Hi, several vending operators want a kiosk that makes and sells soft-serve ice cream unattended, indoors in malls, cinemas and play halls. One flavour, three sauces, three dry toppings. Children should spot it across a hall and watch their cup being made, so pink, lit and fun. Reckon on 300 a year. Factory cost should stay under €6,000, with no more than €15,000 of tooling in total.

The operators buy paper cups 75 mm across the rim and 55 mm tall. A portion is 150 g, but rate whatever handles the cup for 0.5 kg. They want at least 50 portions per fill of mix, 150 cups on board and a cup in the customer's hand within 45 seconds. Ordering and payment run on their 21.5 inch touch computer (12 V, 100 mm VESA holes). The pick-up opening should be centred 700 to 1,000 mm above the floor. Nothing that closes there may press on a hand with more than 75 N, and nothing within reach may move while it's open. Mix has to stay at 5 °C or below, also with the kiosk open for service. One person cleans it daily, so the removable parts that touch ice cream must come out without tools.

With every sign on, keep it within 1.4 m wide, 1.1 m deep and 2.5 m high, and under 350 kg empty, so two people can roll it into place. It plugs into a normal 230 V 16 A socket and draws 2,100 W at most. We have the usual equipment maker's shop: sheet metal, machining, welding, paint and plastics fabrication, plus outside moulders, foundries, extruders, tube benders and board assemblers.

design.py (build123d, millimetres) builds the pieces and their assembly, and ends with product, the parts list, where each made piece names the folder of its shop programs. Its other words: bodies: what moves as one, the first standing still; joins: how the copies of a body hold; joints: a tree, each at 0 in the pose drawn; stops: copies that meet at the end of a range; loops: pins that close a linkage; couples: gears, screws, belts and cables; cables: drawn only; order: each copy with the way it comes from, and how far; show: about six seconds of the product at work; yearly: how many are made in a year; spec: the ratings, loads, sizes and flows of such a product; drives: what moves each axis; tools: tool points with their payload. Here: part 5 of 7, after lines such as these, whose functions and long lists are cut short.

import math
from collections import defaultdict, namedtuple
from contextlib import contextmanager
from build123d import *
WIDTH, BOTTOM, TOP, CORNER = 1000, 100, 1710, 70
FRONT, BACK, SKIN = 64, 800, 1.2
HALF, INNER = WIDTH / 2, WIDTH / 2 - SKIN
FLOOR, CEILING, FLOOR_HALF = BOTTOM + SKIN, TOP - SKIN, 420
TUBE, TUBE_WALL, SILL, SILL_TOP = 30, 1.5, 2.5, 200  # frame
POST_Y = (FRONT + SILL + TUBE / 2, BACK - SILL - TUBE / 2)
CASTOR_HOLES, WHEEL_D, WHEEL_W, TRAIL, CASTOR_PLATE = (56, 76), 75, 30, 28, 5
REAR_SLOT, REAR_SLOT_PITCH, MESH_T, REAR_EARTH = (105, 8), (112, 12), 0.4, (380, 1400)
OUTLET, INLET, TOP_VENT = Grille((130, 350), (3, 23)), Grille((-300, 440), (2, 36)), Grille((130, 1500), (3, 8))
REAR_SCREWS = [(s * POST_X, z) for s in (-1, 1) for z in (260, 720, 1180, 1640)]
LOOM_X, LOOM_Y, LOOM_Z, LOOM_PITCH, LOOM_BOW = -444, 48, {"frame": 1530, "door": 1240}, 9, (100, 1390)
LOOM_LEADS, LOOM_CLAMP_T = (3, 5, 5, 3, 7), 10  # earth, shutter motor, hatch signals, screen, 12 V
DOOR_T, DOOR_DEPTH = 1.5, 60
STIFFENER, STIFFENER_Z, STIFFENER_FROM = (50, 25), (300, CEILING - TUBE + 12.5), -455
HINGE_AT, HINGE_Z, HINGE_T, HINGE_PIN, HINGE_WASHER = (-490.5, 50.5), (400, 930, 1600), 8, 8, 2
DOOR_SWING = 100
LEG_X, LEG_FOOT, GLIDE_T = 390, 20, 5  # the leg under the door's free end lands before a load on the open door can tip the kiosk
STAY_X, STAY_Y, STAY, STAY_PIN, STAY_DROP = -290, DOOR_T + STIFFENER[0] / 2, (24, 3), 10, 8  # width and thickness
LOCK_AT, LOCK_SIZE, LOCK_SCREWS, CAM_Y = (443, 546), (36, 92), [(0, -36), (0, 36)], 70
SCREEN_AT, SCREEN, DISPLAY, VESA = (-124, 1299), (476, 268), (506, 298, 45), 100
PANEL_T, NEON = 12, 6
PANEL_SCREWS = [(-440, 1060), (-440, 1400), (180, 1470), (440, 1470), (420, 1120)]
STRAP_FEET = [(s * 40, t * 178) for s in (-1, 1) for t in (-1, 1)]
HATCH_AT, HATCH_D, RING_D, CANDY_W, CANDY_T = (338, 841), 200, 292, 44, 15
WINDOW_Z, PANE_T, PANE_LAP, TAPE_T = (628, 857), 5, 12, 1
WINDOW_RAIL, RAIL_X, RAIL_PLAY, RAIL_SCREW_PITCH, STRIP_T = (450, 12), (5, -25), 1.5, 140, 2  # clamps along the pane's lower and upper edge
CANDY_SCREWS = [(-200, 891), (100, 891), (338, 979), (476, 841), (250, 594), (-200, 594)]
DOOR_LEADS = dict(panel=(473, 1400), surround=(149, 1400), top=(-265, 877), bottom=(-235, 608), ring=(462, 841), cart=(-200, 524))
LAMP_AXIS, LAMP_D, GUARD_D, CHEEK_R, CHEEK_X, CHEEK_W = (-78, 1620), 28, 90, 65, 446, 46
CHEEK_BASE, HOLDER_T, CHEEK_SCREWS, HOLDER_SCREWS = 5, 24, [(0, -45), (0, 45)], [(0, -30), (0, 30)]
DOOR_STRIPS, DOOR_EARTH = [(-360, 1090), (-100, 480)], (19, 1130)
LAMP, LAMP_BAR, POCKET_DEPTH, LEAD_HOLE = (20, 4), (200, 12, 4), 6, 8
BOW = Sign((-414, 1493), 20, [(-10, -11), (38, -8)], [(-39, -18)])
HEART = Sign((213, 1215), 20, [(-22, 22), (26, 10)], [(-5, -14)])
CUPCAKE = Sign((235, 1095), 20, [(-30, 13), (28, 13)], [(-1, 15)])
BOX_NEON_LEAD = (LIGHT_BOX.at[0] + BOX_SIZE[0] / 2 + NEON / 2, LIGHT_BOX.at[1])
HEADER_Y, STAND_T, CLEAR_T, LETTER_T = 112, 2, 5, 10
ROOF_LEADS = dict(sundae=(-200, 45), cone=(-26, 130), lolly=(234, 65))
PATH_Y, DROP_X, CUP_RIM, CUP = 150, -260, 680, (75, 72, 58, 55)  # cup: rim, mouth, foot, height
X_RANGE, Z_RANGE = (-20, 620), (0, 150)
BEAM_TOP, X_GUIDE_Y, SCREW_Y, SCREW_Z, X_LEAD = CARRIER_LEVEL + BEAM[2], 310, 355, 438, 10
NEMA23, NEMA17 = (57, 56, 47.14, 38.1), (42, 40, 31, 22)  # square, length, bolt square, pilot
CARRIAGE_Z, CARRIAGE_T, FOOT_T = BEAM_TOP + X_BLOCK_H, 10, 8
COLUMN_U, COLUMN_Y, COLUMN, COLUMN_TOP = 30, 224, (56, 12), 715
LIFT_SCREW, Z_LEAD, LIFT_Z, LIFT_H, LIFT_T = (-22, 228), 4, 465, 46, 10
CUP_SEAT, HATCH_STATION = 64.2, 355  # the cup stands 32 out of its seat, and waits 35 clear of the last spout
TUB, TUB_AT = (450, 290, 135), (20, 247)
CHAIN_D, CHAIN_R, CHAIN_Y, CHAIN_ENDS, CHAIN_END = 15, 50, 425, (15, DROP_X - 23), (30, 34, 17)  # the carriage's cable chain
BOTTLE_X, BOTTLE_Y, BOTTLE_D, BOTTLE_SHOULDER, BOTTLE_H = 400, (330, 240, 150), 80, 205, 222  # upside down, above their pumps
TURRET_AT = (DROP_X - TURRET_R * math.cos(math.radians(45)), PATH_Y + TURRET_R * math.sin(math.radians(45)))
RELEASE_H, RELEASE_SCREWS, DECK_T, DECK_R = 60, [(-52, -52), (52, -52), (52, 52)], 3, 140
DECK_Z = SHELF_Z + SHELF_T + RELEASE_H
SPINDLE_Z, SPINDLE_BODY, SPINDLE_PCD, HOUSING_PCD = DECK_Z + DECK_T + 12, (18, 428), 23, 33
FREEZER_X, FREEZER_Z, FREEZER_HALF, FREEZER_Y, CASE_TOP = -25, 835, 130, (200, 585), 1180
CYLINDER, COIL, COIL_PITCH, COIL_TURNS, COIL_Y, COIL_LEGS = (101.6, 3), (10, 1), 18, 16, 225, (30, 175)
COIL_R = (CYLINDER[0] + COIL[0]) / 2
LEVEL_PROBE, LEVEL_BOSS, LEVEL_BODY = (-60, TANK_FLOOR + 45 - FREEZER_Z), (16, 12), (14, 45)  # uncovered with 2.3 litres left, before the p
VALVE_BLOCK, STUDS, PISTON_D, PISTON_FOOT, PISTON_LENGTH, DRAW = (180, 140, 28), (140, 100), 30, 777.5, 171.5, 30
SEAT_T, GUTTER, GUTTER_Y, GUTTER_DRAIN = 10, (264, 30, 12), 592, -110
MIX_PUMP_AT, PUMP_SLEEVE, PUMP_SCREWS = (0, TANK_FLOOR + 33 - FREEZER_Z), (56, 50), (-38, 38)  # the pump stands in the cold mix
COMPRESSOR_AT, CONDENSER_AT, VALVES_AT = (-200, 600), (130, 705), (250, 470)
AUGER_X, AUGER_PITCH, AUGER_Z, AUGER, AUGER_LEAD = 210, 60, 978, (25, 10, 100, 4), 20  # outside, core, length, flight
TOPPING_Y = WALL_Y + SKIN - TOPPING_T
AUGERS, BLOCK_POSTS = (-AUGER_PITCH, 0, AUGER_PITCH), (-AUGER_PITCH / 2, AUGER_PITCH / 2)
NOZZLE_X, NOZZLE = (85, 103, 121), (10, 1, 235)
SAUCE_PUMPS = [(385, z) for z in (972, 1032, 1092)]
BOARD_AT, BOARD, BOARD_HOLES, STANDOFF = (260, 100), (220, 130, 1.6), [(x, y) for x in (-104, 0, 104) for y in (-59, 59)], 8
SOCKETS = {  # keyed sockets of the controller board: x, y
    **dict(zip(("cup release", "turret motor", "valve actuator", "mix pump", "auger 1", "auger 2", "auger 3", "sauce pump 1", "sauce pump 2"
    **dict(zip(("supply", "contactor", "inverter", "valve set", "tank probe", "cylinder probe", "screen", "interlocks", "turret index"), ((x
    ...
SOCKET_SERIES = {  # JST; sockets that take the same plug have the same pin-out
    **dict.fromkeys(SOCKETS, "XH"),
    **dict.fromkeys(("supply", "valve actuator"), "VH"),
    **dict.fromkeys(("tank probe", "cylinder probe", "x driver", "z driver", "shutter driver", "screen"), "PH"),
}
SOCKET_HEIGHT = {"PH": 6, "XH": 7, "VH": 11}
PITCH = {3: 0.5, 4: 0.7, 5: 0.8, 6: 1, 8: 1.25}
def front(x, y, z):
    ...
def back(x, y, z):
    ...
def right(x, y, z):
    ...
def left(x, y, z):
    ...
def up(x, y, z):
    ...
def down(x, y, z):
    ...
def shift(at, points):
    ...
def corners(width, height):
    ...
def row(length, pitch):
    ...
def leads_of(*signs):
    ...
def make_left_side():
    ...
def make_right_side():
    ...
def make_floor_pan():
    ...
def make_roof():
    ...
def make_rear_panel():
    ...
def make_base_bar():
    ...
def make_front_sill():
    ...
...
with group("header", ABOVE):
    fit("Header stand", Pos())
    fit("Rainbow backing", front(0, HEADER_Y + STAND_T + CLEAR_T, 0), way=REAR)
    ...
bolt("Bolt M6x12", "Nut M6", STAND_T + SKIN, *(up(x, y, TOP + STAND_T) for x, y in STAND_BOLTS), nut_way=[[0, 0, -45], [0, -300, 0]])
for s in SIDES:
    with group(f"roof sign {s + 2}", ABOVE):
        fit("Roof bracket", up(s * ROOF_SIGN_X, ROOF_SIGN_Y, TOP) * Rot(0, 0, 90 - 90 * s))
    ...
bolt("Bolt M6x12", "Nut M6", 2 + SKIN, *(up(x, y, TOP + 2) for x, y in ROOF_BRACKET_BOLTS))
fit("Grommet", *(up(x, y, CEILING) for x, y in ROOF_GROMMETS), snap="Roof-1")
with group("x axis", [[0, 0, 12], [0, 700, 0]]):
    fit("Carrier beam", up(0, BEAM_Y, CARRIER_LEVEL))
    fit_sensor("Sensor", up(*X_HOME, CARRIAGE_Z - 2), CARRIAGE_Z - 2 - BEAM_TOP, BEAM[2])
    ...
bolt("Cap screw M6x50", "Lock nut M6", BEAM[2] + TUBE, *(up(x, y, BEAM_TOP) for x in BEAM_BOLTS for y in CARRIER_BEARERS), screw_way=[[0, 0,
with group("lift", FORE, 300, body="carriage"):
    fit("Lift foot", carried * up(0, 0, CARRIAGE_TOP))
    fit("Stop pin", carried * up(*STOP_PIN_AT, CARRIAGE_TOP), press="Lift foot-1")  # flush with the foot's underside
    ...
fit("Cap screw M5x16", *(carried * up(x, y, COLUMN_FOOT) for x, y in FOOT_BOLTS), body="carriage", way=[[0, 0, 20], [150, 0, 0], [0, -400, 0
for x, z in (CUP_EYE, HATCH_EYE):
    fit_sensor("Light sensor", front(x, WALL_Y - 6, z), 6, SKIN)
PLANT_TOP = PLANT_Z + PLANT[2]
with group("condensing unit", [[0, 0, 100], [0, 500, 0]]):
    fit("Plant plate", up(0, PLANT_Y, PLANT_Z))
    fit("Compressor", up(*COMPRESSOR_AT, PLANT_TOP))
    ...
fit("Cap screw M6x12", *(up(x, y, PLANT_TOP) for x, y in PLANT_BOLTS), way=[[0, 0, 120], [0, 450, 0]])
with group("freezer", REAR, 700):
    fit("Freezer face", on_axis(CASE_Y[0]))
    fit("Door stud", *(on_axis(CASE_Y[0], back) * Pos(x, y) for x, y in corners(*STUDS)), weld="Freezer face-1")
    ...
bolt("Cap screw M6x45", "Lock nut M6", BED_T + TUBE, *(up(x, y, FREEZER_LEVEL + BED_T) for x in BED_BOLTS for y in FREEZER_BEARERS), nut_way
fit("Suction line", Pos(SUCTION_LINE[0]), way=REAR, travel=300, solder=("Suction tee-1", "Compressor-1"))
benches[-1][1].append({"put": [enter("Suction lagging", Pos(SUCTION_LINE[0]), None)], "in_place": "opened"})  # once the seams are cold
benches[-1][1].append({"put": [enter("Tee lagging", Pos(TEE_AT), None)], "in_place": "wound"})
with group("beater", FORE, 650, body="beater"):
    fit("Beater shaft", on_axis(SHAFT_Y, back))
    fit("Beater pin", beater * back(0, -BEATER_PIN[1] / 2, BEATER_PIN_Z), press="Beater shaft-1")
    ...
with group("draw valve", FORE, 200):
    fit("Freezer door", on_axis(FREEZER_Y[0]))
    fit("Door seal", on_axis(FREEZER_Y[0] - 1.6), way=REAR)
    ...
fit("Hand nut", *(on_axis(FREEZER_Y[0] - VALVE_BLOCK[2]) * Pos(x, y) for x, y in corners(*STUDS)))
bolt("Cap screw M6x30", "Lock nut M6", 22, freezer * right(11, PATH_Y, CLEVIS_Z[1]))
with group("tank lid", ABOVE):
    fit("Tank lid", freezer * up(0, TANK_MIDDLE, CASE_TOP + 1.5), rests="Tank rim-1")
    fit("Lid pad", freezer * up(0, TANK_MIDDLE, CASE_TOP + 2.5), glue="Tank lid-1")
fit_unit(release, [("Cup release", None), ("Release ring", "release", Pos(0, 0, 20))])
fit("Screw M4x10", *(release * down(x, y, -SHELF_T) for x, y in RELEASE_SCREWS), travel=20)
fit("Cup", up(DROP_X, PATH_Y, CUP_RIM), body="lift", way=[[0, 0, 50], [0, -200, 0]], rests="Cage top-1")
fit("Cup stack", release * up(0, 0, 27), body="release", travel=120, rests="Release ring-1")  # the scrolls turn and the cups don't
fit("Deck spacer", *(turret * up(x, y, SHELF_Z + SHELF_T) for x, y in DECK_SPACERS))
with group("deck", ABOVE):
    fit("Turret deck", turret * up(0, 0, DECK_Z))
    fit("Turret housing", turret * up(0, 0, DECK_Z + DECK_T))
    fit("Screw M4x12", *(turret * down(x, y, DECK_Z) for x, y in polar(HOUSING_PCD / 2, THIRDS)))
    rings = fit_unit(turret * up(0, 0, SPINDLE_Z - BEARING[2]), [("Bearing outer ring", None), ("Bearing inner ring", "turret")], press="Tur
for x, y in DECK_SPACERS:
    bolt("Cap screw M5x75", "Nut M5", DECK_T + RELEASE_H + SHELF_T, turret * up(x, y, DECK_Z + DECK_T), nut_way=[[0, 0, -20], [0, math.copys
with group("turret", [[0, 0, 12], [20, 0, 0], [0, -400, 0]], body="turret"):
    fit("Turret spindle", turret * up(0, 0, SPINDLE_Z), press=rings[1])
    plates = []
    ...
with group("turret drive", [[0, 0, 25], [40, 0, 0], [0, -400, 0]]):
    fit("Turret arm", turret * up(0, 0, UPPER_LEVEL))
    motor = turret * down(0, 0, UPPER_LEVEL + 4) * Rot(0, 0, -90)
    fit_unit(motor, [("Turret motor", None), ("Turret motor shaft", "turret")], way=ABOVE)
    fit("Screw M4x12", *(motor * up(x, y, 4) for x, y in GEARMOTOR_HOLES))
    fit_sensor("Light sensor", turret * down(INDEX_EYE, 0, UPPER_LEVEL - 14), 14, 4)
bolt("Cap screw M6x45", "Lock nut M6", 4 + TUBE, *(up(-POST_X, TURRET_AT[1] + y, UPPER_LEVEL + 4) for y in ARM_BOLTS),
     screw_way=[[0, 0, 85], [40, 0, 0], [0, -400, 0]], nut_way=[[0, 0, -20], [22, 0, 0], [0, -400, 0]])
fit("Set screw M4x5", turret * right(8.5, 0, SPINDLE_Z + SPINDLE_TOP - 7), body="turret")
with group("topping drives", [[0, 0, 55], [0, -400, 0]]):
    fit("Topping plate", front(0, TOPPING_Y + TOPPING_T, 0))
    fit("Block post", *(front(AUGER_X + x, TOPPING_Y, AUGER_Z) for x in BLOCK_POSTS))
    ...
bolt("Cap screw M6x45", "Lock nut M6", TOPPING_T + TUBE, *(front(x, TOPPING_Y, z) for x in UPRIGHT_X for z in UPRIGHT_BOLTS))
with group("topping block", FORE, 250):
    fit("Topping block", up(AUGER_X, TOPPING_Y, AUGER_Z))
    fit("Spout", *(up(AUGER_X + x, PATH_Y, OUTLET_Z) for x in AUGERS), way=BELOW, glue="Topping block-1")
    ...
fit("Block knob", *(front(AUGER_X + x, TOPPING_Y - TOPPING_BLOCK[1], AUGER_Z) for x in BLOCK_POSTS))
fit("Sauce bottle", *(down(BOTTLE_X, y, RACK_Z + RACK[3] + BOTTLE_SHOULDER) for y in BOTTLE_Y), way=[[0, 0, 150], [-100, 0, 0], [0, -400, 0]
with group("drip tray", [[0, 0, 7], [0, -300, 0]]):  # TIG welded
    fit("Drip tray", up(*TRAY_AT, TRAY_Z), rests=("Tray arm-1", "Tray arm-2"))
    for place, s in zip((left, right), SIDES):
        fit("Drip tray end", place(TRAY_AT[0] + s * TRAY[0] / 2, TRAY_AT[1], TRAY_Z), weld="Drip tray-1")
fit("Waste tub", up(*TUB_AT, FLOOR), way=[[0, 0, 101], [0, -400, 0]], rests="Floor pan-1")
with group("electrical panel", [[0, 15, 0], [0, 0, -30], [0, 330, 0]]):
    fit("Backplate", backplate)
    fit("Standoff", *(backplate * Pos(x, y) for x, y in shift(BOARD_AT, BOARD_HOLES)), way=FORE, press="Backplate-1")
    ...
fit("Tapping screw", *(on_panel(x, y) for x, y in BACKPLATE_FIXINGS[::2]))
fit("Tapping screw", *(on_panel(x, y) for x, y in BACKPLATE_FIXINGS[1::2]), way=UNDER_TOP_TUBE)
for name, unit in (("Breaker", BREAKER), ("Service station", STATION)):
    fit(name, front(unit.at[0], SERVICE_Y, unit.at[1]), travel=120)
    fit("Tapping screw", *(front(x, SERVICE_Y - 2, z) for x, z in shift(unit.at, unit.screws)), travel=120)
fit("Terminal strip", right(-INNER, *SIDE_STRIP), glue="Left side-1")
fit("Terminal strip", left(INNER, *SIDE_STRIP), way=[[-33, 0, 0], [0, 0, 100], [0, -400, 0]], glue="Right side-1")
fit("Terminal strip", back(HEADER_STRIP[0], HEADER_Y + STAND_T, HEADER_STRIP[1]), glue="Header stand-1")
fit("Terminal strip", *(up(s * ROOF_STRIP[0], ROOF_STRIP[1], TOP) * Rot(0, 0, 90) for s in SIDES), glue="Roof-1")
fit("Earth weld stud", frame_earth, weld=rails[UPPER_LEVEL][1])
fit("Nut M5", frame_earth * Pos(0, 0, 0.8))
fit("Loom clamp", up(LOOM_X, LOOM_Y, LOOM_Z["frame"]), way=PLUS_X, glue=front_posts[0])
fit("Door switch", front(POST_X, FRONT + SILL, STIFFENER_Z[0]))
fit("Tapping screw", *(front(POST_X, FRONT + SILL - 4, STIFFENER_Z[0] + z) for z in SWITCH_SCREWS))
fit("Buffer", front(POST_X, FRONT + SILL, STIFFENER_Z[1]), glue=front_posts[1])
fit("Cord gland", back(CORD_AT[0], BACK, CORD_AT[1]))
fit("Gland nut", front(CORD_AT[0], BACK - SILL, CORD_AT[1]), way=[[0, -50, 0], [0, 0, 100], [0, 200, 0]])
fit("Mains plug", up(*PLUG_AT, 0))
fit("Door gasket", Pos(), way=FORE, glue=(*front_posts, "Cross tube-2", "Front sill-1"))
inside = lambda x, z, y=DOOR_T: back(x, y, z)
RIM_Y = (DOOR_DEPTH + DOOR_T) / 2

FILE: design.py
with group("door", [[0, 0, 25], [0, -300, 0]], body="door"):
    fit("Door face", front(0, DOOR_T, 0))
    door_sides = fit("Door side", *(Pos(0, RIM_Y, 0) * Rot(0, 0, turn) for turn in (180, 0)), way=REAR, weld="Door face-1")
    fit("Door top", up(0, RIM_Y, TOP - DOOR_T), way=REAR, weld=("Door face-1", *door_sides))
    fit("Door bottom", up(0, RIM_Y, BOTTOM), way=REAR, weld=("Door face-1", *door_sides))
    fit("Door stiffener", *(right((HALF - DOOR_T + STIFFENER_FROM) / 2, DOOR_T + STIFFENER[0] / 2, z) for z in STIFFENER_Z), way=REAR, weld=("Door face-1", door_sides[1]))
    fit("Door leg", up(LEG_X, DOOR_T + TUBE / 2, (STIFFENER_Z[0] - STIFFENER[1] / 2 + LEG_FOOT) / 2), way=BELOW, travel=200, weld=("Door face-1", "Door bottom-1", "Door stiffener-1"))
    leaves = fit("Door hinge leaf", *(up(*HINGE_AT, z + HINGE_T + HINGE_WASHER) for z in HINGE_Z), way=REAR, weld=("Door face-1", door_sides[0]))
    fit("Stay stud", down(STAY_X, STAY_Y, CEILING - TUBE), weld="Door stiffener-2")
    fit("Hatch collar", front(HATCH_AT[0], 17, HATCH_AT[1]), way=REAR, weld="Door face-1")
    fit("Shutter hook", right(HATCH_AT[0] - 3, 0, HATCH_AT[1] - HATCH_D / 2), way=REAR, weld="Door face-1")
    shutter = Pos(HATCH_AT[0], SHUTTER_Y, 0)
    fit("Rod bracket", shutter * up(0, 0, SHUTTER_Z[0] - 4), way=REAR, weld="Door face-1")
    fit("Shutter bridge", shutter * up(0, 0, SHUTTER_Z[1]), way=REAR, weld="Door face-1")
    fit("Curtain bracket", *(right(HATCH_AT[0] + s * CURTAIN_X + min(s, 0) * CURTAIN_T, 0, 0) for s in SIDES), way=REAR, weld="Door face-1")
    window_rails = [inside(x, z + s * RAIL_OFFSET) * Rot(0, 0, 90 + 90 * s) for x, z, s in zip(RAIL_X, WINDOW_Z, SIDES)]
    fit("Window rail", *window_rails, weld="Door face-1")
    fit("Hinge bush", *(up(*HINGE_AT, z + HINGE_T + HINGE_WASHER) for z in HINGE_Z), travel=20, press=leaves)
    fit("Leg glide", up(LEG_X, DOOR_T + TUBE / 2, LEG_FOOT), way=BELOW, press="Door leg-1")
    past_curtain = [[0, 8, 0], [0, 0, -200], [0, 100, 0]]
    fit("Window tape", front(0, DOOR_T + TAPE_T, 0), way=past_curtain, glue="Door face-1")
    fit("Window", front(0, DOOR_T + TAPE_T + PANE_T, 0), way=past_curtain, glue="Window tape-1")
    fit("Window strip", *(rail * Pos(0, 0, TAPE_T + PANE_T) for rail in window_rails))
    fit("Screw M4x6", *(rail * Pos(x, y, TAPE_T + PANE_T + STRIP_T) for rail in window_rails for x, y in RAIL_SCREWS))
    fit("Lead bush", *(inside(*at) for at in leads_of(*DOOR_SIGNS)), travel=10, press="Door face-1")
    fit("Small lead bush", *(inside(*at) for at in DOOR_LEADS.values()), travel=10, press="Door face-1")
    with group("lollipop", FORE):
        fit("Lollipop frame", front(0, 0, 0))
        fit("Lollipop ring tape", front(HATCH_AT[0], 3 - POCKET_DEPTH, HATCH_AT[1]), way=REAR, glue="Lollipop frame-1")
        fit("Lollipop bar tape", *(front(x + 2, 3 - POCKET_DEPTH, z) for (x, z), _ in CANDY_GROOVES), way=REAR, glue="Lollipop frame-1")
    fit("Screw M3x8", *(inside(*at) for at in CANDY_SCREWS))
    fit("Cart panel", front(0, 0, 0), glue="Door face-1")
    fit("Cart neon", front(0, -3, 0), glue="Cart panel-1")
    with group("screen panel", FORE):
        fit("Screen panel", front(0, 0, 0))
        fit("Panel neon", front(0, 0, 0), glue="Screen panel-1")
        fit("Screen surround", front(SCREEN_AT[0], -PANEL_T, SCREEN_AT[1]), glue="Screen panel-1")
        fit("Surround neon", front(SCREEN_AT[0], -PANEL_T, SCREEN_AT[1]), glue="Screen surround-1")
    fit("Screw M3x8", *(inside(*at) for at in PANEL_SCREWS))
    with group("screen", REAR):
        fit("Touchscreen", front(SCREEN_AT[0], 0.5 - PANEL_T, SCREEN_AT[1]))
        fit("Screen strap", inside(*SCREEN_AT))
        fit("Screw M4x8", *(inside(x, z, DOOR_T + STRAP_RISE + 1.5) for x, z in shift(SCREEN_AT, corners(VESA, VESA))))
    fit("Screw M3x10", *(inside(x, z, DOOR_T + 1.5) for x, z in shift(SCREEN_AT, STRAP_FEET)))
    for name, sign in zip(("Bow sign", "Heart sign", "Cupcake sign", "Cone sign", "Small flower", "Big flower", "Wheel sign", "Banner"), DOOR_SIGNS):
        raised = PANEL_T if sign in (BOW, HEART, CUPCAKE) else 0
        fit_sign(name, sign, front(sign.at[0], -raised, sign.at[1]), "Screw M3x20" if raised else "Screw M3x8", DOOR_T + raised)
    for s in SIDES:
        on_bar = lambda x, place=right: place(x, *LAMP_AXIS)
        start = CHEEK_X if s > 0 else -CHEEK_X - CHEEK_W
        if s > 0:
            fit("Tube lamp", on_bar(-LAMP_LENGTH / 2))
            fit("Lamp guard", on_bar(0.5 - CHEEK_X), travel=900)
        with group(f"cheek {s + 2}", (s, 0, 0)):
            wrap = fit("Cheek wrap", on_bar(start + 1.5))[0]
            fit("Cheek base", front(start + CHEEK_W / 2, 0, LAMP_AXIS[1]), way=REAR, weld=wrap)
            inner = fit("Inner cheek plate", on_bar(s * (CHEEK_X + 0.75) - 0.75), way=(-s, 0, 0), weld=wrap)[0]
            fit("Outer cheek plate", on_bar(s * (CHEEK_X + CHEEK_W - 0.75) - 0.75), way=(s, 0, 0), weld=wrap)
            holder = on_bar(s * CHEEK_X, left if s > 0 else right)
            fit("Lead bush", holder, press=inner)
            fit("Lamp holder", holder)
            fit("Long tapping screw", *(holder * up(x, y, HOLDER_T) for x, y in HOLDER_SCREWS))
        fit("Screw M5x8", *(inside(*at) for at in shift((start + CHEEK_W / 2, LAMP_AXIS[1]), CHEEK_SCREWS)))
    fit("Large lead bush", inside(CHEEK_X + CHEEK_W / 2, LAMP_AXIS[1]), travel=10, press="Door face-1")
    fit_unit(front(LOCK_AT[0], 0, LOCK_AT[1]), [("Lock body", None), ("Lock handle", "lock")], travel=90)
    fit("Screw M4x8", *(inside(*at) for at in shift(LOCK_AT, LOCK_SCREWS)))
    fit("Lock cam", front(LOCK_AT[0], CAM_Y + 3, LOCK_AT[1]), body="lock", way=REAR)
    fit("Screw M5x8", inside(*LOCK_AT, CAM_Y + 3), body="lock")
    with group("shutter", [[0, 0, 20], [0, 100, 0]], body="shutter"):
        fit("Shutter slider", shutter * up(0, 0, SLIDER_Z))
        nut = shutter * up(SHUTTER_DRIVE, 0, SLIDER_Z + SLIDER[2])
        fit("Shutter nut", nut)
        fit("Cap screw M3x10", *(nut * up(s * 8, 0, 3.5) for s in SIDES))
        fit("Shutter", shutter * front(0, -SLIDER[1] / 2, HATCH_AT[1]))
        fit("Shutter lip", shutter * up(0, -SLIDER[1] / 2 - SHUTTER_T, HATCH_AT[1] - SHUTTER_HALF), way=BELOW, glue="Shutter-1")
        fit("Screw M4x12", *(shutter * front(x, -SLIDER[1] / 2 - SHUTTER_T, SLIDER_Z + SLIDER[2] / 2) for x in SHUTTER_SCREWS))
    fit("Shutter rod", *(shutter * up(x, 0, SHUTTER_Z[0]) for x in SHUTTER_RODS), way=[[0, 0, 320], [0, 100, 0]])
    fit("Screw M4x10", *(shutter * down(x, 0, SHUTTER_Z[0] - 4) for x in SHUTTER_RODS), travel=20)
    fit_unit(shutter * down(SHUTTER_DRIVE, 0, SHUTTER_Z[1] + 4), [("Shutter motor", None), ("Shutter screw", "shutter screw")], way=[[0, 0, 320], [0, 100, 0]])
    fit("Cap screw M3x8", *(shutter * down(SHUTTER_DRIVE + x, y, SHUTTER_Z[1]) for x, y in corners(NEMA17[2], NEMA17[2])))
    fit_sensor("Light sensor", shutter * down(SHUTTER_EYE, 0, SHUTTER_Z[1] - 13), 13, 4)
    fit("Buffer", shutter * down(-SHUTTER_EYE, 0, SHUTTER_Z[1]), glue="Shutter bridge-1")
    for place, s in zip((right, left), SIDES):
        bar = place(HATCH_AT[0] + s * CURTAIN_X, *CURTAIN_AT)
        fit("Light curtain", bar, way=REAR)
        fit("Screw M3x16", *(bar * up(0, y, CURTAIN[2]) for y in CURTAIN_SCREWS), travel=30)
    switch = left(HATCH_AT[0] - CURTAIN_X - CURTAIN_T, CURTAIN_AT[0], SHUT_SWITCH_Z)
    fit("Shutter switch", switch)
    fit("Screw M3x16", *(switch * up(0, y, SHUT_SWITCH[2]) for y in SHUT_SWITCH_SCREWS), travel=30)
    fit("Sensor hub", inside(*HUB_AT), glue="Door face-1")
    fit("Terminal strip", *(inside(*at) for at in DOOR_STRIPS), glue="Door face-1")
    fit("Loom clamp", up(LOOM_X, LOOM_Y, LOOM_Z["door"] + LOOM_CLAMP_T) * Rot(180, 0, 0), way=REAR, glue="Door face-1")
    fit("Earth weld stud", right(DOOR_T - HALF, *DOOR_EARTH), weld=door_sides[0])
    fit("Nut M5", right(DOOR_T - HALF + 0.8, *DOOR_EARTH))

for z, dip in zip(HINGE_Z, (140, 0, 0)):
    from_rear = [[0, 0, 20], [-454.5 - HINGE_AT[0], 0, 0], *[[0, 70, 0], [0, 0, -dip]] * bool(dip), [0, 900, 0]]
    fit("Pin washer", up(*HINGE_AT, z + HINGE_PIN_TOP), way=from_rear)
    fit("Screw M4x8", up(*HINGE_AT, z + HINGE_PIN_TOP + 1), way=from_rear)
STAY_Z, PAST_BACKPLATE = CEILING - TUBE - STAY_DROP - STAY[1] - 1, [[0, 0, -25], [-454.5 - STAY_X, 0, 0], [0, 900, 0]]
fit("Door stay", up(STAY_X, STAY_Y, STAY_Z + 0.1), body="stay", way=PAST_BACKPLATE)
for y, body in ((STAY_Y, "door"), (POST_Y[0], None)):
    fit("Stay washer", down(STAY_X, y, STAY_Z), body=body, way=PAST_BACKPLATE)
    fit("Cap screw M6x12", down(STAY_X, y, STAY_Z - 1.6), body=body, way=PAST_BACKPLATE)
with group("rear panel", REAR):
    rear = front(0, BACK - SILL + SKIN, 0)
    fit("Rear panel", rear)
    fit("Earth stud", rear * Pos(*REAR_EARTH), way=REAR, press="Rear panel-1")
    fit("Nut M5", rear * Pos(*REAR_EARTH, SKIN))
    for name, grille in (("Outlet mesh", OUTLET), ("Inlet mesh", INLET), ("Top mesh", TOP_VENT)):
        fit(name, rear * Pos(*grille.at, SKIN), glue="Rear panel-1")
fit("Security screw", *(back(x, BACK - SILL + SKIN, z) for x, z in REAR_SCREWS))


# ==== Cables and hoses
def at(copy, x=0, y=0, z=0):
    """A point of a copy, given in its piece's coordinates."""
    name, count = copy.rsplit("-", 1)
    return (PLACES[name][int(count) - 1] * Pos(x, y, z)).position


def board(socket):
    return at("Controller board-1", *SOCKETS[socket], BOARD[2] + SOCKET_HEIGHT[SOCKET_SERIES[socket]])


def strip(count, way):
    return at(f"Terminal strip-{count}", row(84, 7)[way - 1], 0, 19)


def hub(way):
    return at("Sensor hub-1", row(84, 7)[way - 1], 0, 19)


def sauce(pump, port):
    return at(f"Sauce pump-{pump}", PUMP_PORTS[port], 0, SAUCE_PUMP[1] + UNION[1])


def hinge(way, end):
    return Vector(LOOM_X + LOOM_PITCH * (way - 2), LOOM_Y, LOOM_Z[end])


def chain(end, y=0, x=CHAIN_END[0] / 2):
    """A point in the cable chain's end link: 1 lies in the trough, 2 rides on the carriage."""
    return at(f"Chain end-{end}", x, y, CHAIN_END[2] / 2)


def run(start, moves, end, body="frame"):
    """Corners of a cable on one body. Each move sets a coordinate, or several joined by commas: to its number, or else to the end's."""
    corners, end = [Vector(start)], Vector(end)
    for move in moves.split():
        spot = list(corners[-1])
        for word in move.split(","):
            k = "xyz".index(word[0])
            spot[k] = float(word[1:]) if word[1:] else list(end)[k]
        corners.append(Vector(spot))
    return body, corners + [end] * ((end - corners[-1]).length > 0.01)


def across(way, moves, end):
    """A lead hangs from the frame's clamp in a slack bow beside the hinge line, and runs on through the door's clamp."""
    clamp, (y, z) = hinge(way, "door"), LOOM_BOW
    return "door", [Vector(clamp.X, y, z), Vector(clamp.X, y, z - 40), clamp + Vector(0, 0, 45)] + run(clamp, moves, end)[1][1:]


def cable(diameter, finish, *runs):
    """Rounds the corners to a radius of just over three diameters."""
    radius, through = 3.3 * diameter, []
    for body, corners in runs:
        ways = [(b - a).normalized() for a, b in zip(corners, corners[1:])]
        spots = [(corners[0], ways[0])]
        for corner, into, out in zip(corners[1:], ways, ways[1:]):
            reach = radius * math.tan(math.radians(into.get_angle(out)) / 2)
            spots += [(corner - into * reach, into), (corner + out * reach, out)]
        for spot, way in spots + [(corners[-1], ways[-1])]:
            if not through or math.dist(through[-1][1], tuple(spot)) > 0.5:
                through.append([body, [round(v, 2) for v in spot], [round(v, 3) for v in way]])
    return {"d": diameter, "finish": finish, "through": through}


BLACK, GREY, EARTH, HOSE, COPPER = "black rubber", "grey plastic", "#6aa832 plastic", "white rubber", "copper"
CABLES = [
    # 230 V
    cable(9, BLACK, run(at("Mains plug-1", -8, 0, 12), "x420 z150", (420, 860, 150)),
          run((420, 860, 150), "y710 z1200 y600 z1660 x y220 z1460 y", at("Breaker-1", -16, -60, 40))),  # supply cord
    cable(8, GREY, run(at("Breaker-1", 16, -60, 20), "z1490 y200 z1620 y610 x455 y750 x350 z1675 x y", at("Terminal block-1", -40, 30, 20))),  # breaker to terminals
    cable(3, EARTH, run(at("Terminal block-1", -45, -30, 20), "z1550 y690 z x", at("Earth stud-1", 0, 0, 12))),  # earth to the backplate
    cable(3, EARTH, run(at("Terminal block-1", -35, -30, 20), "z1520 y690 x270 y650 x440 z1330 y z", at("Earth weld stud-1", 0, 0, 12))),  # earth to the frame
    cable(3, EARTH, run(at("Terminal block-1", -28, -30, 20), "z1520 y700 x350 y770 x z", at("Earth stud-2", 0, 0, 12))),  # earth to the rear panel
    cable(3, EARTH, run(at("Terminal block-1", 45, 30, 20), "z1660 y720 z1570 x-485 y100 x y", hinge(0, "frame")),
          across(0, "z1210 y z", at("Earth weld stud-2", 0, 0, 12))),  # earth to the door
    cable(6, GREY, run(at("Terminal block-1", 5, -30, 20), "z1550 y710 x130 y z1470 x", at("Drive supply-1", 0, 57.5, 15))),  # 24 V supply
    cable(6, GREY, run(at("Terminal block-1", 35, -30, 20), "z1540 y710 x130 y x", at("Light supply-1", -50, -48.5, 15))),  # 12 V supply
    cable(6, GREY, run(at("Terminal block-1", -15, -30, 20), "z1530 y x", at("Inverter-1", 20, 71, 60))),  # inverter
    cable(6, GREY, run(at("Terminal block-1", -20, 30, 20), "z1700 y720 x y", at("Contactor-1", 5, 39, 30))),  # contactor
    cable(8, BLACK, run(at("Contactor-1", -12, -39, 30), "z1510 x440 y780 z1000 x-360 z y", at("Compressor-1", -130, 0, 100))),  # compressor
    cable(6, BLACK, run(at("Contactor-1", 12, -39, 30), "z1500 x450 y770 z520 x360 y500 z x", at("Condenser-1", 0, -165, FAN_Z))),  # condenser fan
    cable(8, BLACK, run(at("Inverter-1", 20, -71, 60), "z1270 y760 x190 z y", at("Beater drive-1", -160, -160, 80))),  # beater motor
    # 24 V
    cable(6, GREY, run(at("Drive supply-1", -60, 57.5, 15), "z1540 x330 y710 x y", at("Safety relay-1", 0, -40, 20))),  # interlock relay
    cable(6, GREY, run(at("Safety relay-1", 0, 40, 20), "z1690 y745 x y", at("Carrier relay-2", -5, 40, 20))),  # controller, as far as the second relay
    cable(6, GREY, run(at("Carrier relay-2", 5, 40, 20), "z1690 y760 x z", board("supply"))),  # controller
    cable(4, GREY, run(at("Carrier relay-1", 6, 40, 10), "z1680 x", at("Carrier relay-2", 0, 40, 10))),  # light curtain and shutter switch to the second relay

    cable(3, BLACK, run(at("Safety relay-1", -6, 40, 45), "z1700 y660 x430 z1490 x450 y760 z340 y730 z320 x490 y110 x460 y z", at("Door switch-1", -10, 0, 5))),  # door switch
    cable(3, GREY, run(at("Safety relay-1", -6, -40, 45), "z1500 x y", at("Inverter-1", -20, 71, 90))),  # safe torque off
    cable(4, GREY, run(at("Service station-1", 18, -50, 25), "z1490 y190 z1640 y630 x447 y730 z1670 x y", at("Safety relay-1", 6, 40, 45))),  # stop button and wash key
    cable(3, GREY, run(at("Safety relay-1", 0, 40, 34), "z1670 y700 x y", at("Carrier relay-1", 0, 40, 30))),  # wash key to the carrier relay
    cable(5, GREY, run(at("Safety relay-1", 6, -40, 45), "z1550 y720 z1670 x y", at("Fuse block-1", 10, 30, 20))),  # steppers' fuses
    cable(5, GREY, run(at("Fuse block-1", 10, -30, 12), "z1530 x320 y690 x y", at("Carrier relay-1", 0, -40, 12))),  # carrier relay
    cable(5, GREY, run(at("Carrier relay-1", 0, -40, 40), "z1550 y720 x z1310 y", at("Stepper driver-1", -28, -52, 15))),  # x driver supply
    cable(5, GREY, run(at("Stepper driver-1", 28, -52, 15), "z1320 x", at("Stepper driver-2", -28, -52, 15))),  # z driver supply
    cable(4, GREY, run(at("Fuse block-1", 10, -30, 26), "z1550 y730 x z1320 y", at("Shutter driver-1", -20, -52, 10))),  # shutter driver supply
    cable(3, GREY, run(board("x driver"), "y680 x-140 y x", at("Stepper driver-1", -20, 52, 15))),  # x step and direction
    cable(3, GREY, run(board("z driver"), "y680 x-180 y z1460 x", at("Stepper driver-2", -20, 52, 15))),  # z step and direction
    cable(3, GREY, run(board("shutter driver"), "y680 x z1490 y", at("Shutter driver-1", -20, 52, 10))),  # shutter step and direction
    cable(3, GREY, run(board("shutter brake"), "y680 z1490 x y", at("Shutter driver-1", 18, 52, 10))),  # shutter brake
    cable(3, GREY, run(board("contactor"), "y670 z1670 y650 x y", at("Contactor-1", -12, 39, 55))),  # contactor coil
    cable(4, GREY, run(board("inverter"), "y710 z1530 x y", at("Inverter-1", -20, 71, 20))),  # inverter run, running and load
    cable(5, BLACK, run(at("Stepper driver-1", 16, -52, 15), "z1300 y690 x y770 z700 y", at("X motor-1", 0, 28.5, -41))),  # x motor
    cable(4, BLACK, run(at("Stepper driver-2", 16, -52, 15), "z1310 y770 z540 y510 x-20 z y", chain(1, -3.5)),
          run(chain(2, -3.5), "x-318 y228 z390", at("Lift motor-1", -21, 0, -28), "carriage")),  # lift motor, in the cable chain
    cable(CHAIN_D, "black plastic", run(chain(1, x=0), "", chain(1)), run(chain(2), "", chain(2, x=0), "carriage")),  # the cable chain; its links are not drawn
    cable(5, BLACK, run(at("Shutter driver-1", 18, -52, 10), "z1260 y590 z1560 x y", hinge(2, "frame")),
          across(2, "z1060 x160 z1280 x", at("Shutter motor-1", 0, -13, -40))),  # shutter motor and brake
    cable(3, BLACK, run(board("turret motor"), "y670 z1510 y650 x-490 z y240 x-430 y", at("Turret motor-1", 0, -95, -18))),  # turret motor
    cable(4, BLACK, run(board("cup release"), "y760 x-460 z1110 x-490 y410 z y", at("Cup release-1", -125, 5, 30))),  # cup release
    cable(4, BLACK, run(board("valve actuator"), "y680 z1500 y650 x-400 z1270 y600 x-170 z1140 y x", at("Valve actuator-1", -40, 0, -15))),  # draw valve
    cable(3, BLACK, run(board("mix pump"), "y670 z1490 x-60 z y740 x", at("Mix pump-1", 0, 0, -84))),  # mix pump
    cable(3, BLACK, run(board("auger 1"), "y670 z1520 x-250 z1500 y650 x-180 z1280 x80 z1260 x100 y610 z870 x120 y x", at("Auger motor-1", 0, -95, -18))),  # auger 1
    cable(3, BLACK, run(board("auger 2"), "y690 x-60 z1510 y660 z1310 x90 z1270 y610 z860 x120 y x", at("Auger motor-2", 0, -95, -18))),  # auger 2
    cable(3, BLACK, run(board("auger 3"), "y680 x-210 z1500 x-40 z1320 x100 z1250 y620 z850 x120 y x", at("Auger motor-3", 0, -95, -18))),  # auger 3
    cable(3, BLACK, run(board("sauce pump 1"), "y670 z1500 x-40 z1320 x450 z1250 y330 x430 z y350 x", at("Sauce pump-1", 0, 0, -45))),  # sauce pump 1
    cable(3, BLACK, run(board("sauce pump 2"), "y680 x-40 z1520 y660 z1320 x450 z1260 y330 x420 z y350 x", at("Sauce pump-2", 0, 0, -45))),  # sauce pump 2
    cable(3, BLACK, run(board("sauce pump 3"), "y670 x-40 y650 z1320 x460 z1240 y380 x z", at("Sauce pump-3", 0, 0, -45))),  # sauce pump 3
    cable(5, BLACK, run(board("valve set"), "y690 z1550 x-40 z1260 x340 z280 y x", at("Valve set-1", 0, -28, 80))),  # solenoid valves and pressure switch
    # Sensors and data
    cable(3, GREY, run(board("x home"), "y670 z1660 x-490 z1320 y750 x-440 y770 z690 x-460 z330 y370 x y", at("Sensor-1", 0, 0, -45))),  # x home
    cable(3, GREY, run(board("z home"), "y790 z550 x-240 y510 x-10 z360 y z", chain(1, 3.5)),
          run(chain(2, 3.5), "x-323 y207 z372 x", at("Sensor-2", 0, 0, -45), "carriage")),  # z home, in the cable chain
    cable(3, GREY, run(board("cup eye"), "y770 z1540 x-460 z700 y310 x y330 z", at("Light sensor-1", 0, 0, -45))),  # cup eye
    cable(3, GREY, run(board("hatch eye"), "y670 x-450 y630 z1320 x440 y420 z y380 x", at("Light sensor-2", 0, 0, -45))),  # hatch eye
    cable(3, GREY, run(board("turret index"), "y670 z1670 x-490 y z1360 x", at("Light sensor-3", 0, 0, -45))),  # turret index
    cable(4, GREY, run(board("interlocks"), "y730 z1610 x420 z1664 x y", at("Carrier relay-1", 0, 40, 45))),  # interlocks' states
    cable(5, GREY, run(at("Carrier relay-1", 0, 40, 15), "z1690 x70 y690 x-453 y650 z1590 y", hinge(1, "frame")),
          across(1, "z x", hub(12))),  # hatch signals
    cable(3, GREY, run(hub(7), "y z1280 x", at("Light sensor-4", 0, 0, -45), "door")),  # shutter home
    cable(4, BLACK, run(hub(5), "y59 z890 x160 y x", at("Shutter switch-1", 0, -14, 6), "door")),  # shutter shut, four cores
    cable(3, GREY, run(hub(3), "y55 x z", at("Light curtain-1", 8, 65, 6), "door")),  # light curtain, sender
    cable(3, GREY, run(hub(1), "y55 z1020 x220 z950 x z", at("Light curtain-2", -8, 65, 6), "door")),  # light curtain, receiver
    cable(4, BLACK, run(board("level probe"), "y690 z1510 x-55 z1260 x z", at("Level probe-1", 0, 0, LEVEL_BODY[1]))),  # level probe, three cores
    cable(3, GREY, run(board("tank probe"), "y670 z1550 x-300 z1510 y650 z1270 y630 x z", at("Probe-1", 0, 0, 80))),  # tank probe
    cable(3, GREY, run(board("cylinder probe"), "y700 z1510 x-175 z1260 y620 z y", at("Probe-2", 0, 0, 80))),  # cylinder probe
    cable(3, GREY, run(board("screen"), "y680 z1670 y656.6 x-470 y100 x y", hinge(3, "frame")),
          across(3, "z1210 y z1180 x", at("Touchscreen-1", -120, -100, -31))),  # touch computer, RS-232
    # 12 V
    cable(8, GREY, run(at("Light supply-1", -50, 48.5, 15), "z1700 y730 x y", at("Fuse block-1", -8, 30, 20))),  # lights' fuses
    cable(5, GREY, run(at("Fuse block-1", -10, -30, 12), "z1550 y740 x-445 y z", strip(1, 12))),  # left strip
    cable(5, GREY, run(at("Fuse block-1", 0, -30, 12), "z1540 x448 y390 z1500 y z", strip(2, 12))),  # right strip
    cable(7, GREY, run(at("Fuse block-1", -10, -30, 26), "z1550 x450 y620 z1600 x-480 y110 x y", hinge(4, "frame")),
          across(4, "z1200 x-340 z x", strip(6, 12))),  # upper door strip
    cable(4, GREY, run(strip(6, 10), "y40 z1060 y10 x-440 z x-170 y40 x", strip(7, 12), "door")),  # lower door strip
    cable(4, GREY, run(strip(1, 1), "x-460 z1690 y110 x y", at("Grommet-1")),
          run(at("Grommet-1"), "z1730 y120 x z1830 y150 z", strip(3, 12))),  # header strip
    cable(4, GREY, run(strip(1, 2), "x-460 z1690 y x", at("Grommet-2")),
          run(at("Grommet-2"), "z1750 x-430 y x", strip(4, 12))),  # left roof strip
    cable(4, GREY, run(strip(2, 1), "x460 z1480 x490 z1670 y x", at("Grommet-3")),
          run(at("Grommet-3"), "z1750 x430 y x", strip(5, 12))),  # right roof strip
    cable(4, BLACK, run(strip(6, 8), "y40 z1120 y10 x-330 y50 z1170 y x", at("Touchscreen-1", -90, -100, -31), "door")),  # touch computer
    cable(3, BLACK, run(strip(6, 1), "y40 x-300 y10 x490 z x469 y", at("Tube lamp-1", 0, 0, LAMP_LENGTH), "door")),  # tube lamp
    cable(3, BLACK, run(strip(1, 3), "x-450 y330 z1300 y420 z1100 x-490 z830 y x-470 z", at("Lamp module-1"))),  # cloud lamp
    cable(3, BLACK, run(strip(6, 2), "y40 z1110 y10 x-400 z1200 y30 z1220 y10 z x", at("Lamp module-2"), "door")),  # bow sign lamp
    cable(3, BLACK, run(strip(6, 3), "y40 z1130 y10 x z", at("Lamp module-3"), "door")),  # heart sign lamp
    cable(3, BLACK, run(strip(6, 4), "y50 x-320 z y10 x", at("Lamp module-4"), "door")),  # cupcake sign lamp
    cable(3, BLACK, run(strip(7, 1), "y50 z500 x-110 y20 x-430 z x", at("Lamp module-5"), "door")),  # cone sign lamp
    cable(3, BLACK, run(strip(7, 2), "y40 z510 y20 x z", at("Lamp module-6"), "door")),  # cone sign lamp 2
    cable(3, BLACK, run(strip(7, 3), "y40 z y10 x", at("Lamp module-7"), "door")),  # small flower lamp
    cable(3, BLACK, run(strip(7, 4), "y40 z460 y10 z x", at("Lamp module-8"), "door")),  # big flower lamp
    cable(3, BLACK, run(strip(7, 5), "y40 z520 y10 x z", at("Lamp module-9"), "door")),  # wheel sign lamp
    cable(3, BLACK, run(strip(1, 4), "x-460 z1470 x-490 z y", at("Lamp bar-1"))),  # left icing lamp
    cable(3, BLACK, run(strip(2, 2), "x460 z1470 x490 z y", at("Lamp bar-2"))),  # right icing lamp
    cable(3, BLACK, run(strip(1, 5), "x-460 z1320 x-480 y x-450 z", at("Lamp bar-3"))),  # light box lamp
    cable(3, BLACK, run(strip(1, 6), "x-460 z1300 y z", at("Lamp bar-4"))),  # light box lamp 2
    cable(3, BLACK, run(strip(2, 3), "x460 z1410 y390 x480 z1330 x430 z1220 y z", at("Lamp bar-5"))),  # sundae back lamp
    cable(3, BLACK, run(strip(2, 4), "x450 z1430 y390 x420 z y", at("Lamp bar-6"))),  # sundae back lamp 2
    cable(3, BLACK, run(strip(3, 1), "y150 z1840 y130 x z", at("Lamp bar-7"))),  # ice plaque lamp
    cable(3, BLACK, run(strip(3, 2), "y150 z y130 x", at("Lamp bar-8"))),  # cream plaque lamp
    cable(3, BLACK, run(strip(3, 3), "y160 x y130 z", at("Lamp bar-9"))),  # cream plaque lamp 2
    cable(3, BLACK, run(strip(3, 4), "y170 x-40 y130 x z", at("Lamp bar-10"))),  # pill sign lamp
    cable(3, BLACK, run(strip(3, 5), "y150 z1900 y120 x z", at("Lamp bar-11"))),  # mascot box lamp
    cable(3, BLACK, run(strip(3, 6), "y150 z1890 y120 x z", at("Lamp bar-12"))),  # mascot box lamp 2
    cable(3, BLACK, run(strip(7, 6), "y40 z500 y10 x z", at("Lamp bar-13"), "door")),  # banner lamp
    cable(3, BLACK, run(strip(6, 5), "y40 z1060 y10 x-300 z1080 x490 y50 z x450 y20 x", at("Door face-1", *DOOR_LEADS["panel"], 1.5), "door")),  # panel neon
    cable(3, BLACK, run(strip(6, 6), "y40 z1130 x-320 y20 x120 z x", at("Door face-1", *DOOR_LEADS["surround"], 13.5), "door")),  # surround neon
    cable(3, BLACK, run(strip(7, 7), "y40 z500 y10 x-430 z x", at("Door face-1", *DOOR_LEADS["top"], 4.5), "door")),  # lollipop top tape
    cable(3, BLACK, run(strip(7, 8), "y40 z400 y10 x z", at("Door face-1", *DOOR_LEADS["ring"], 4.5), "door")),  # lollipop ring tape
    cable(3, BLACK, run(strip(7, 9), "y40 z530 y10 x z", at("Door face-1", *DOOR_LEADS["bottom"], 4.5), "door")),  # lollipop bottom tape
    cable(3, BLACK, run(strip(7, 10), "y40 z y10 x", at("Door face-1", *DOOR_LEADS["cart"], 4.5), "door")),  # cart neon
    cable(3, BLACK, run(strip(1, 7), "x-460 z1310 y440 z1270 y z", (-HALF - 29.5, *BOX_NEON_LEAD))),  # light box neon
    cable(3, BLACK, run(strip(2, 5), "x460 z1500 y400 x420 z680 x480 z y", at("Sundae back-1", *cup_leads()[0], 14)),
          run(at("Sundae back-1", *cup_leads()[0], 14), "x577.8", at("Sundae cup-1", *CUP_LEAD_HOLES[0].position))),  # sundae neon 1
    cable(3, BLACK, run(strip(2, 6), "x450 z1425 y410 x420 z690 x490 z x470 y", at("Sundae back-1", *cup_leads()[1], 14)),
          run(at("Sundae back-1", *cup_leads()[1], 14), "x541.2", at("Sundae cup-1", *CUP_LEAD_HOLES[1].position))),  # sundae neon 2
    cable(3, BLACK, run(strip(3, 7), "y150 z1890 y130 z2050 x z", at("Rainbow backing-1", *RAINBOW_LEADS[0], CLEAR_T))),  # rainbow 1
    cable(3, BLACK, run(strip(3, 8), "y150 z1880 y130 z2040 x z", at("Rainbow backing-1", *RAINBOW_LEADS[1], CLEAR_T))),  # rainbow 2
    cable(3, BLACK, run(strip(3, 9), "y150 z1880 y130 z x", at("Rainbow backing-1", *RAINBOW_LEADS[2], CLEAR_T))),  # rainbow 3
    cable(3, BLACK, run(strip(4, 1), "z x-430 y", at("Roof sign plate-1", *ROOF_LEADS["sundae"], 0))),  # left sundae neon
    cable(3, BLACK, run(strip(4, 2), "z1760 x-430 y470 z y", at("Roof sign plate-1", *ROOF_LEADS["cone"], 0))),  # left cone neon
    cable(3, BLACK, run(strip(4, 3), "z1740 x-430 y z", at("Roof sign plate-1", *ROOF_LEADS["lolly"], 0))),  # left lolly neon
    cable(3, BLACK, run(strip(5, 1), "z x430 y", at("Roof sign plate-2", *ROOF_LEADS["sundae"], CLEAR_T))),  # right sundae neon
    cable(3, BLACK, run(strip(5, 2), "z1760 x430 y470 z y", at("Roof sign plate-2", *ROOF_LEADS["cone"], CLEAR_T))),  # right cone neon
    cable(3, BLACK, run(strip(5, 3), "z1740 x430 y z", at("Roof sign plate-2", *ROOF_LEADS["lolly"], CLEAR_T))),  # right lolly neon
    # Hoses 10 x 13, clamped on their barbs; capillaries and the tank coil's return, which are bent by hand and brazed in
    cable(13, HOSE, run(at("Sauce bottle-3", 0, 0, BOTTLE_H), "z1225 x,y145,z1150 z", sauce(1, 1))),  # sauce 1, from its bottle
    cable(13, HOSE, run(sauce(1, 0), "y100 x280,y,z1132 x", at("Hose union-1", 0, 0, UNION[1]))),  # sauce 1, to its nozzle
    cable(13, HOSE, run(at("Sauce bottle-2", 0, 0, BOTTLE_H), "z1230 x,y167,z1150 z", sauce(2, 1))),  # sauce 2, from its bottle
    cable(13, HOSE, run(sauce(2, 0), "y160 x270,y,z1112 x", at("Hose union-2", 0, 0, UNION[1]))),  # sauce 2, to its nozzle
    cable(13, HOSE, run(at("Sauce bottle-1", 0, 0, BOTTLE_H), "z1222 x,y189,z1168 z", sauce(3, 1))),  # sauce 3, from its bottle
    cable(13, HOSE, run(sauce(3, 0), "y185 x200,y x", at("Hose union-3", 0, 0, UNION[1]))),  # sauce 3, to its nozzle
    cable(13, HOSE, run(at("Gutter stub-1", 0, 0, GUTTER_STUB[2]), "z660 y470,z620 z330 y360,z290", (FREEZER_X + GUTTER_DRAIN, 360, FLOOR + TUB[2] + 10))),  # gutter to the tub
    cable(2.5, COPPER, run(at("Valve set-1", -30, -45, 25), "y410 z120 x460 y760 z730 y520 x-170 z y610 x-115 y", at("Evaporator coil-1", COIL_R, -COIL_LEGS[0], 0))),  # cylinder capillary
    cable(2.5, COPPER, run(at("Valve set-1", 30, -45, 25), "y410 z160 x440 y750 z1145 x", at("Tank coil-1"))),  # tank capillary
    cable(14, BLACK, run(at("Tank coil-1", 2 * COIL_WALL, 0, 0), "y665 x,z1050 y", at("Suction tee-1", 0, 0, 18))),  # tank return, 6 mm copper in foam lagging
]


# ==== Axes
def joint(name, kind, on, moves, at, axis, **more):
    return {"name": name, "type": kind, "on": on, "moves": moves, "at": list(at), "axis": list(axis), **more}


def drive(name, by, rated, peak, speed):
    return {"joint": name, "by": list(by), "rated": rated, "peak": peak, "speed": speed}


def female(size, places, depth):
    """Threads of a bought piece, from each place against its z axis."""
    return [{"male": False, "d": size, "pitch": PITCH[size], "from": list(p.position), "to": list((p * Pos(0, 0, -depth)).position)} for p in places]


def thread(male, size, pitch, end):
    return [{"male": male, "d": size, "pitch": pitch, "from": [0, 0, 0], "to": [0, 0, end]}]


THREE = (1, 2, 3)
TO_HATCH = HATCH_STATION - DROP_X
JOINTS = [
    joint("carrier x", "slide", "frame", "carriage", (DROP_X, X_GUIDE_Y, CARRIAGE_Z), PLUS_X, range=X_RANGE),
    joint("x screw", "hinge", "frame", "x screw", (DROP_X, SCREW_Y, SCREW_Z), PLUS_X),
    joint("carrier z", "slide", "carriage", "lift", (DROP_X + COLUMN_U, COLUMN_Y, LIFT_Z), ABOVE, range=Z_RANGE, after={"carrier x": TO_HATCH}),
    joint("lift screw", "hinge", "carriage", "lift screw", (DROP_X + LIFT_SCREW[0], LIFT_SCREW[1], LIFT_Z), ABOVE),
    joint("turret", "hinge", "frame", "turret", (*TURRET_AT, SPINDLE_Z), ABOVE),
    joint("release", "hinge", "frame", "release", (DROP_X, PATH_Y, DECK_Z - RELEASE_H / 2), ABOVE),
    joint("beater", "hinge", "frame", "beater", (FREEZER_X, FREEZER_Y[1], FREEZER_Z), REAR),
    joint("draw", "slide", "frame", "piston", (FREEZER_X, PATH_Y, FREEZER_Z), ABOVE, range=(0, DRAW)),
    joint("mix pump", "hinge", "frame", "mix pump", (FREEZER_X + MIX_PUMP_AT[0], CYLINDER_Y[1] - PUMP_GEAR, FREEZER_Z + MIX_PUMP_AT[1]), REAR),
    joint("fan", "hinge", "frame", "fan", (CONDENSER_AT[0], CONDENSER_AT[1] - 105, PLANT_TOP + FAN_Z), REAR),
    *(joint(f"auger {k}", "hinge", "frame", f"auger {k}", (AUGER_X + x, TOPPING_Y, AUGER_Z), REAR) for k, x in zip(THREE, AUGERS)),
    *(joint(f"sauce pump {k}", "hinge", "frame", f"sauce pump {k}", (x, TOPPING_Y - 12, z), REAR) for k, (x, z) in zip(THREE, SAUCE_PUMPS)),
    joint("door", "hinge", "frame", "door", (*HINGE_AT, HINGE_Z[1]), BELOW, range=(0, DOOR_SWING), after={"lock": 90}, holds_by="hand"),
    joint("stay", "hinge", "door", "stay", (STAY_X, STAY_Y, STAY_Z), ABOVE),
    joint("lock", "hinge", "door", "lock", (LOCK_AT[0], 0, LOCK_AT[1]), REAR, range=(0, 90), holds_by=["Lock handle-1", "Lock body-1"]),  # the key is not drawn
    joint("shutter", "slide", "door", "shutter", (HATCH_AT[0] + SHUTTER_DRIVE, SHUTTER_Y, SLIDER_Z), ABOVE, range=SHUTTER_RANGE),
    joint("shutter screw", "hinge", "door", "shutter screw", (HATCH_AT[0] + SHUTTER_DRIVE, SHUTTER_Y, SHUTTER_Z[1]), ABOVE),
    *(joint(f"castor swivel {k}", "hinge", "frame", f"castor fork {k}", (*at, BOTTOM - 12), ABOVE, holds_by=[f"Castor fork-{k}", f"Castor plate-{k}"])
      for k, at in enumerate(CASTORS, 1)),
    *(joint(f"castor wheel {k}", "hinge", f"castor fork {k}", f"castor wheel {k}", (x, y + TRAIL, WHEEL_D / 2), PLUS_X, holds_by=[f"Castor wheel-{k}", f"Castor fork-{k}"])
      for k, (x, y) in enumerate(CASTORS, 1)),
]
COUPLES = [{"follows": screw, "drive": axis, "ratio": -360 / lead, "between": between, "unit": True} for screw, axis, lead, between in (
    ("x screw", "carrier x", X_LEAD, ["Ball screw-1", "Ball nut-1"]),
    ("lift screw", "carrier z", Z_LEAD, ["Lift screw-1", "Lift nut-1"]),
    ("shutter screw", "shutter", SHUTTER_LEAD, ["Shutter screw-1", "Shutter nut-1"]))]
DRIVES = [
    drive("carrier x", ("X motor-1", "X rotor-1"), 200, 600, 200),
    drive("carrier z", ("Lift motor-1", "Lift screw-1"), 100, 200, 40),
    drive("shutter", ("Shutter motor-1", "Shutter screw-1"), 25, 41, 100),  # the motor's whole 0.08 N m gives 2 pi x 0.08 x 0.66 / 0.008 = 41 N
    drive("turret", ("Turret motor-1", "Turret motor shaft-1"), 3, 5, 30),
    drive("release", ("Cup release-1", "Release ring-1"), 1, 2, 240),
    drive("beater", ("Beater drive-1", "Drive socket-1"), 42, 63, 840),
    drive("draw", ("Valve actuator-1", "Actuator rod-1"), 300, 400, 15),
    drive("mix pump", ("Mix pump-1", "Mix pump rotor-1"), 0.6, 1.2, 1200),
    drive("fan", ("Condenser-1", "Fan-1"), 0.2, 0.3, 7800),
    *(drive(f"auger {k}", (f"Auger motor-{k}", f"Auger motor shaft-{k}"), 0.8, 2, 270) for k in THREE),
    *(drive(f"sauce pump {k}", (f"Sauce pump-{k}", f"Sauce pump rotor-{k}"), 0.2, 0.3, 1200) for k in THREE),
]
STOPS = [
    {"joint": "carrier x", "at": X_RANGE[0], "between": ["Carriage-1", "Buffer-1"]},
    {"joint": "carrier x", "at": X_RANGE[1], "between": ["Carriage-1", "Buffer-2"]},
    {"joint": "carrier z", "at": Z_RANGE[0], "between": ["Lift block-1", "Stop pin-1"]},
    {"joint": "shutter", "at": SHUTTER_RANGE[1], "between": ["Shutter slider-1", "Buffer-4"]},
    {"joint": "door", "at": 0, "between": ["Door stiffener-2", "Buffer-3"]},
    {"joint": "door", "at": DOOR_SWING, "between": ["Door stay-1", "Stay stud-1"]},
]
LOOPS = [{"between": ["stay", "frame"], "type": "slot", "at": [STAY_X, POST_Y[0], STAY_Z], "axis": list(ABOVE), "along": list(REAR)}]
SHOW = [
    {"light": True, "seconds": 0.3},
    {"move": {"turret": 90, "release": 360, "beater": 360, "fan": 720}, "seconds": 0.8},
    {"move": {"carrier x": FREEZER_X - DROP_X, "beater": 720}, "seconds": 0.8},
    {"move": {"carrier z": 55, "draw": DRAW, "beater": 1080}, "seconds": 0.6},
    {"move": {"carrier z": 0, "beater": 1800, "mix pump": 1080}, "seconds": 1},
    {"move": {"draw": 0, "carrier x": NOZZLE_X[1] - DROP_X}, "seconds": 0.6},
    {"move": {"sauce pump 2": 720}, "seconds": 0.4},
    {"move": {"carrier x": AUGER_X - DROP_X, "auger 2": 360}, "seconds": 0.6},
    {"move": {"carrier x": TO_HATCH}, "seconds": 0.5},
    {"move": {"carrier z": Z_RANGE[1]}, "seconds": 0.7},
    {"move": {"shutter": SHUTTER_RANGE[1]}, "seconds": 0.8},
]
PINK, PINK_SHEET, WHITE = "#c47e86 paint", "#bc7880 plastic", "white plastic"
MIX_PUMP = "hopper gear pump for ice cream mix, gear motor 24 V 1.2 A, 200 rpm, 0.6 N m, 14 ml/s; head comes off by hand; relief valve 2 bar; pressure tube with air inlet and check valve"

def copies(name, piece):
    return [place * piece for place in PLACES[name]]


if __name__ == "__main__":
    assembly = Compound(children=[
        *copies("Left side", make_left_side()),  # Left side
        *copies("Right side", make_right_side()),  # Right side
        *copies("Floor pan", make_floor_pan()),  # Floor pan
        *copies("Roof", make_roof()),  # Roof
        *copies("Rear panel", make_rear_panel()),  # Rear panel
        *copies("Base bar", make_base_bar()),  # Base bar
        *copies("Front sill", make_front_sill()),  # Front sill
        *copies("Rear sill", make_rear_sill()),  # Rear sill
        *copies("Front post", make_front_post()),  # Front post
        *copies("Rear post", make_rear_post()),  # Rear post
        *copies("Cross tube", make_cross_tube()),  # Cross tube
        *copies("Side rail", make_side_rail()),  # Side rail
        *copies("Crush sleeve", make_crush_sleeve()),  # Crush sleeve
        *copies("Turret rail", make_turret_rail()),  # Turret rail
        *copies("Carrier bearer", make_carrier_bearer()),  # Carrier bearer
        *copies("Freezer bearer", make_freezer_bearer()),  # Freezer bearer
        *copies("Upright", make_upright()),  # Upright
        *copies("Panel tube", make_panel_tube()),  # Panel tube
        *copies("Chamber wall", make_chamber_wall()),  # Chamber wall
        *copies("Cup shelf", make_cup_shelf()),  # Cup shelf
        *copies("Tray arm", make_tray_arm()),  # Tray arm
        *copies("Bottle rack", make_bottle_rack()),  # Bottle rack
        *copies("Chain trough", make_chain_trough()),  # Chain trough
        *copies("Service panel", make_service_panel()),  # Service panel
        *copies("Frame hinge leaf", make_frame_hinge_leaf()),  # Frame hinge leaf
        *copies("Hinge pin", make_hinge_pin()),  # Hinge pin
        *copies("Hinge washer", make_hinge_washer()),  # Hinge washer
        *copies("Lock keeper", make_lock_keeper()),  # Lock keeper
        *copies("Stay stud", make_stay_stud()),  # Stay stud
        *copies("Door stay", make_door_stay()),  # Door stay
        *copies("Door face", make_door_face()),  # Door face
        *copies("Door side", make_door_side()),  # Door side
        *copies("Door top", make_door_top()),  # Door top
        *copies("Door bottom", make_door_bottom()),  # Door bottom
        *copies("Door leg", make_door_leg()),  # Door leg
        *copies("Door stiffener", make_door_stiffener()),  # Door stiffener
        *copies("Door hinge leaf", make_door_hinge_leaf()),  # Door hinge leaf
        *copies("Hatch collar", make_hatch_collar()),  # Hatch collar
        *copies("Window", make_window()),  # Window
        *copies("Window rail", make_window_rail()),  # Window rail
        *copies("Window strip", make_window_strip()),  # Window strip
        *copies("Lock cam", make_lock_cam()),  # Lock cam
        *copies("Screen panel", make_screen_panel()),  # Screen panel
        *copies("Screen surround", make_screen_surround()),  # Screen surround
        *copies("Screen strap", make_screen_strap()),  # Screen strap
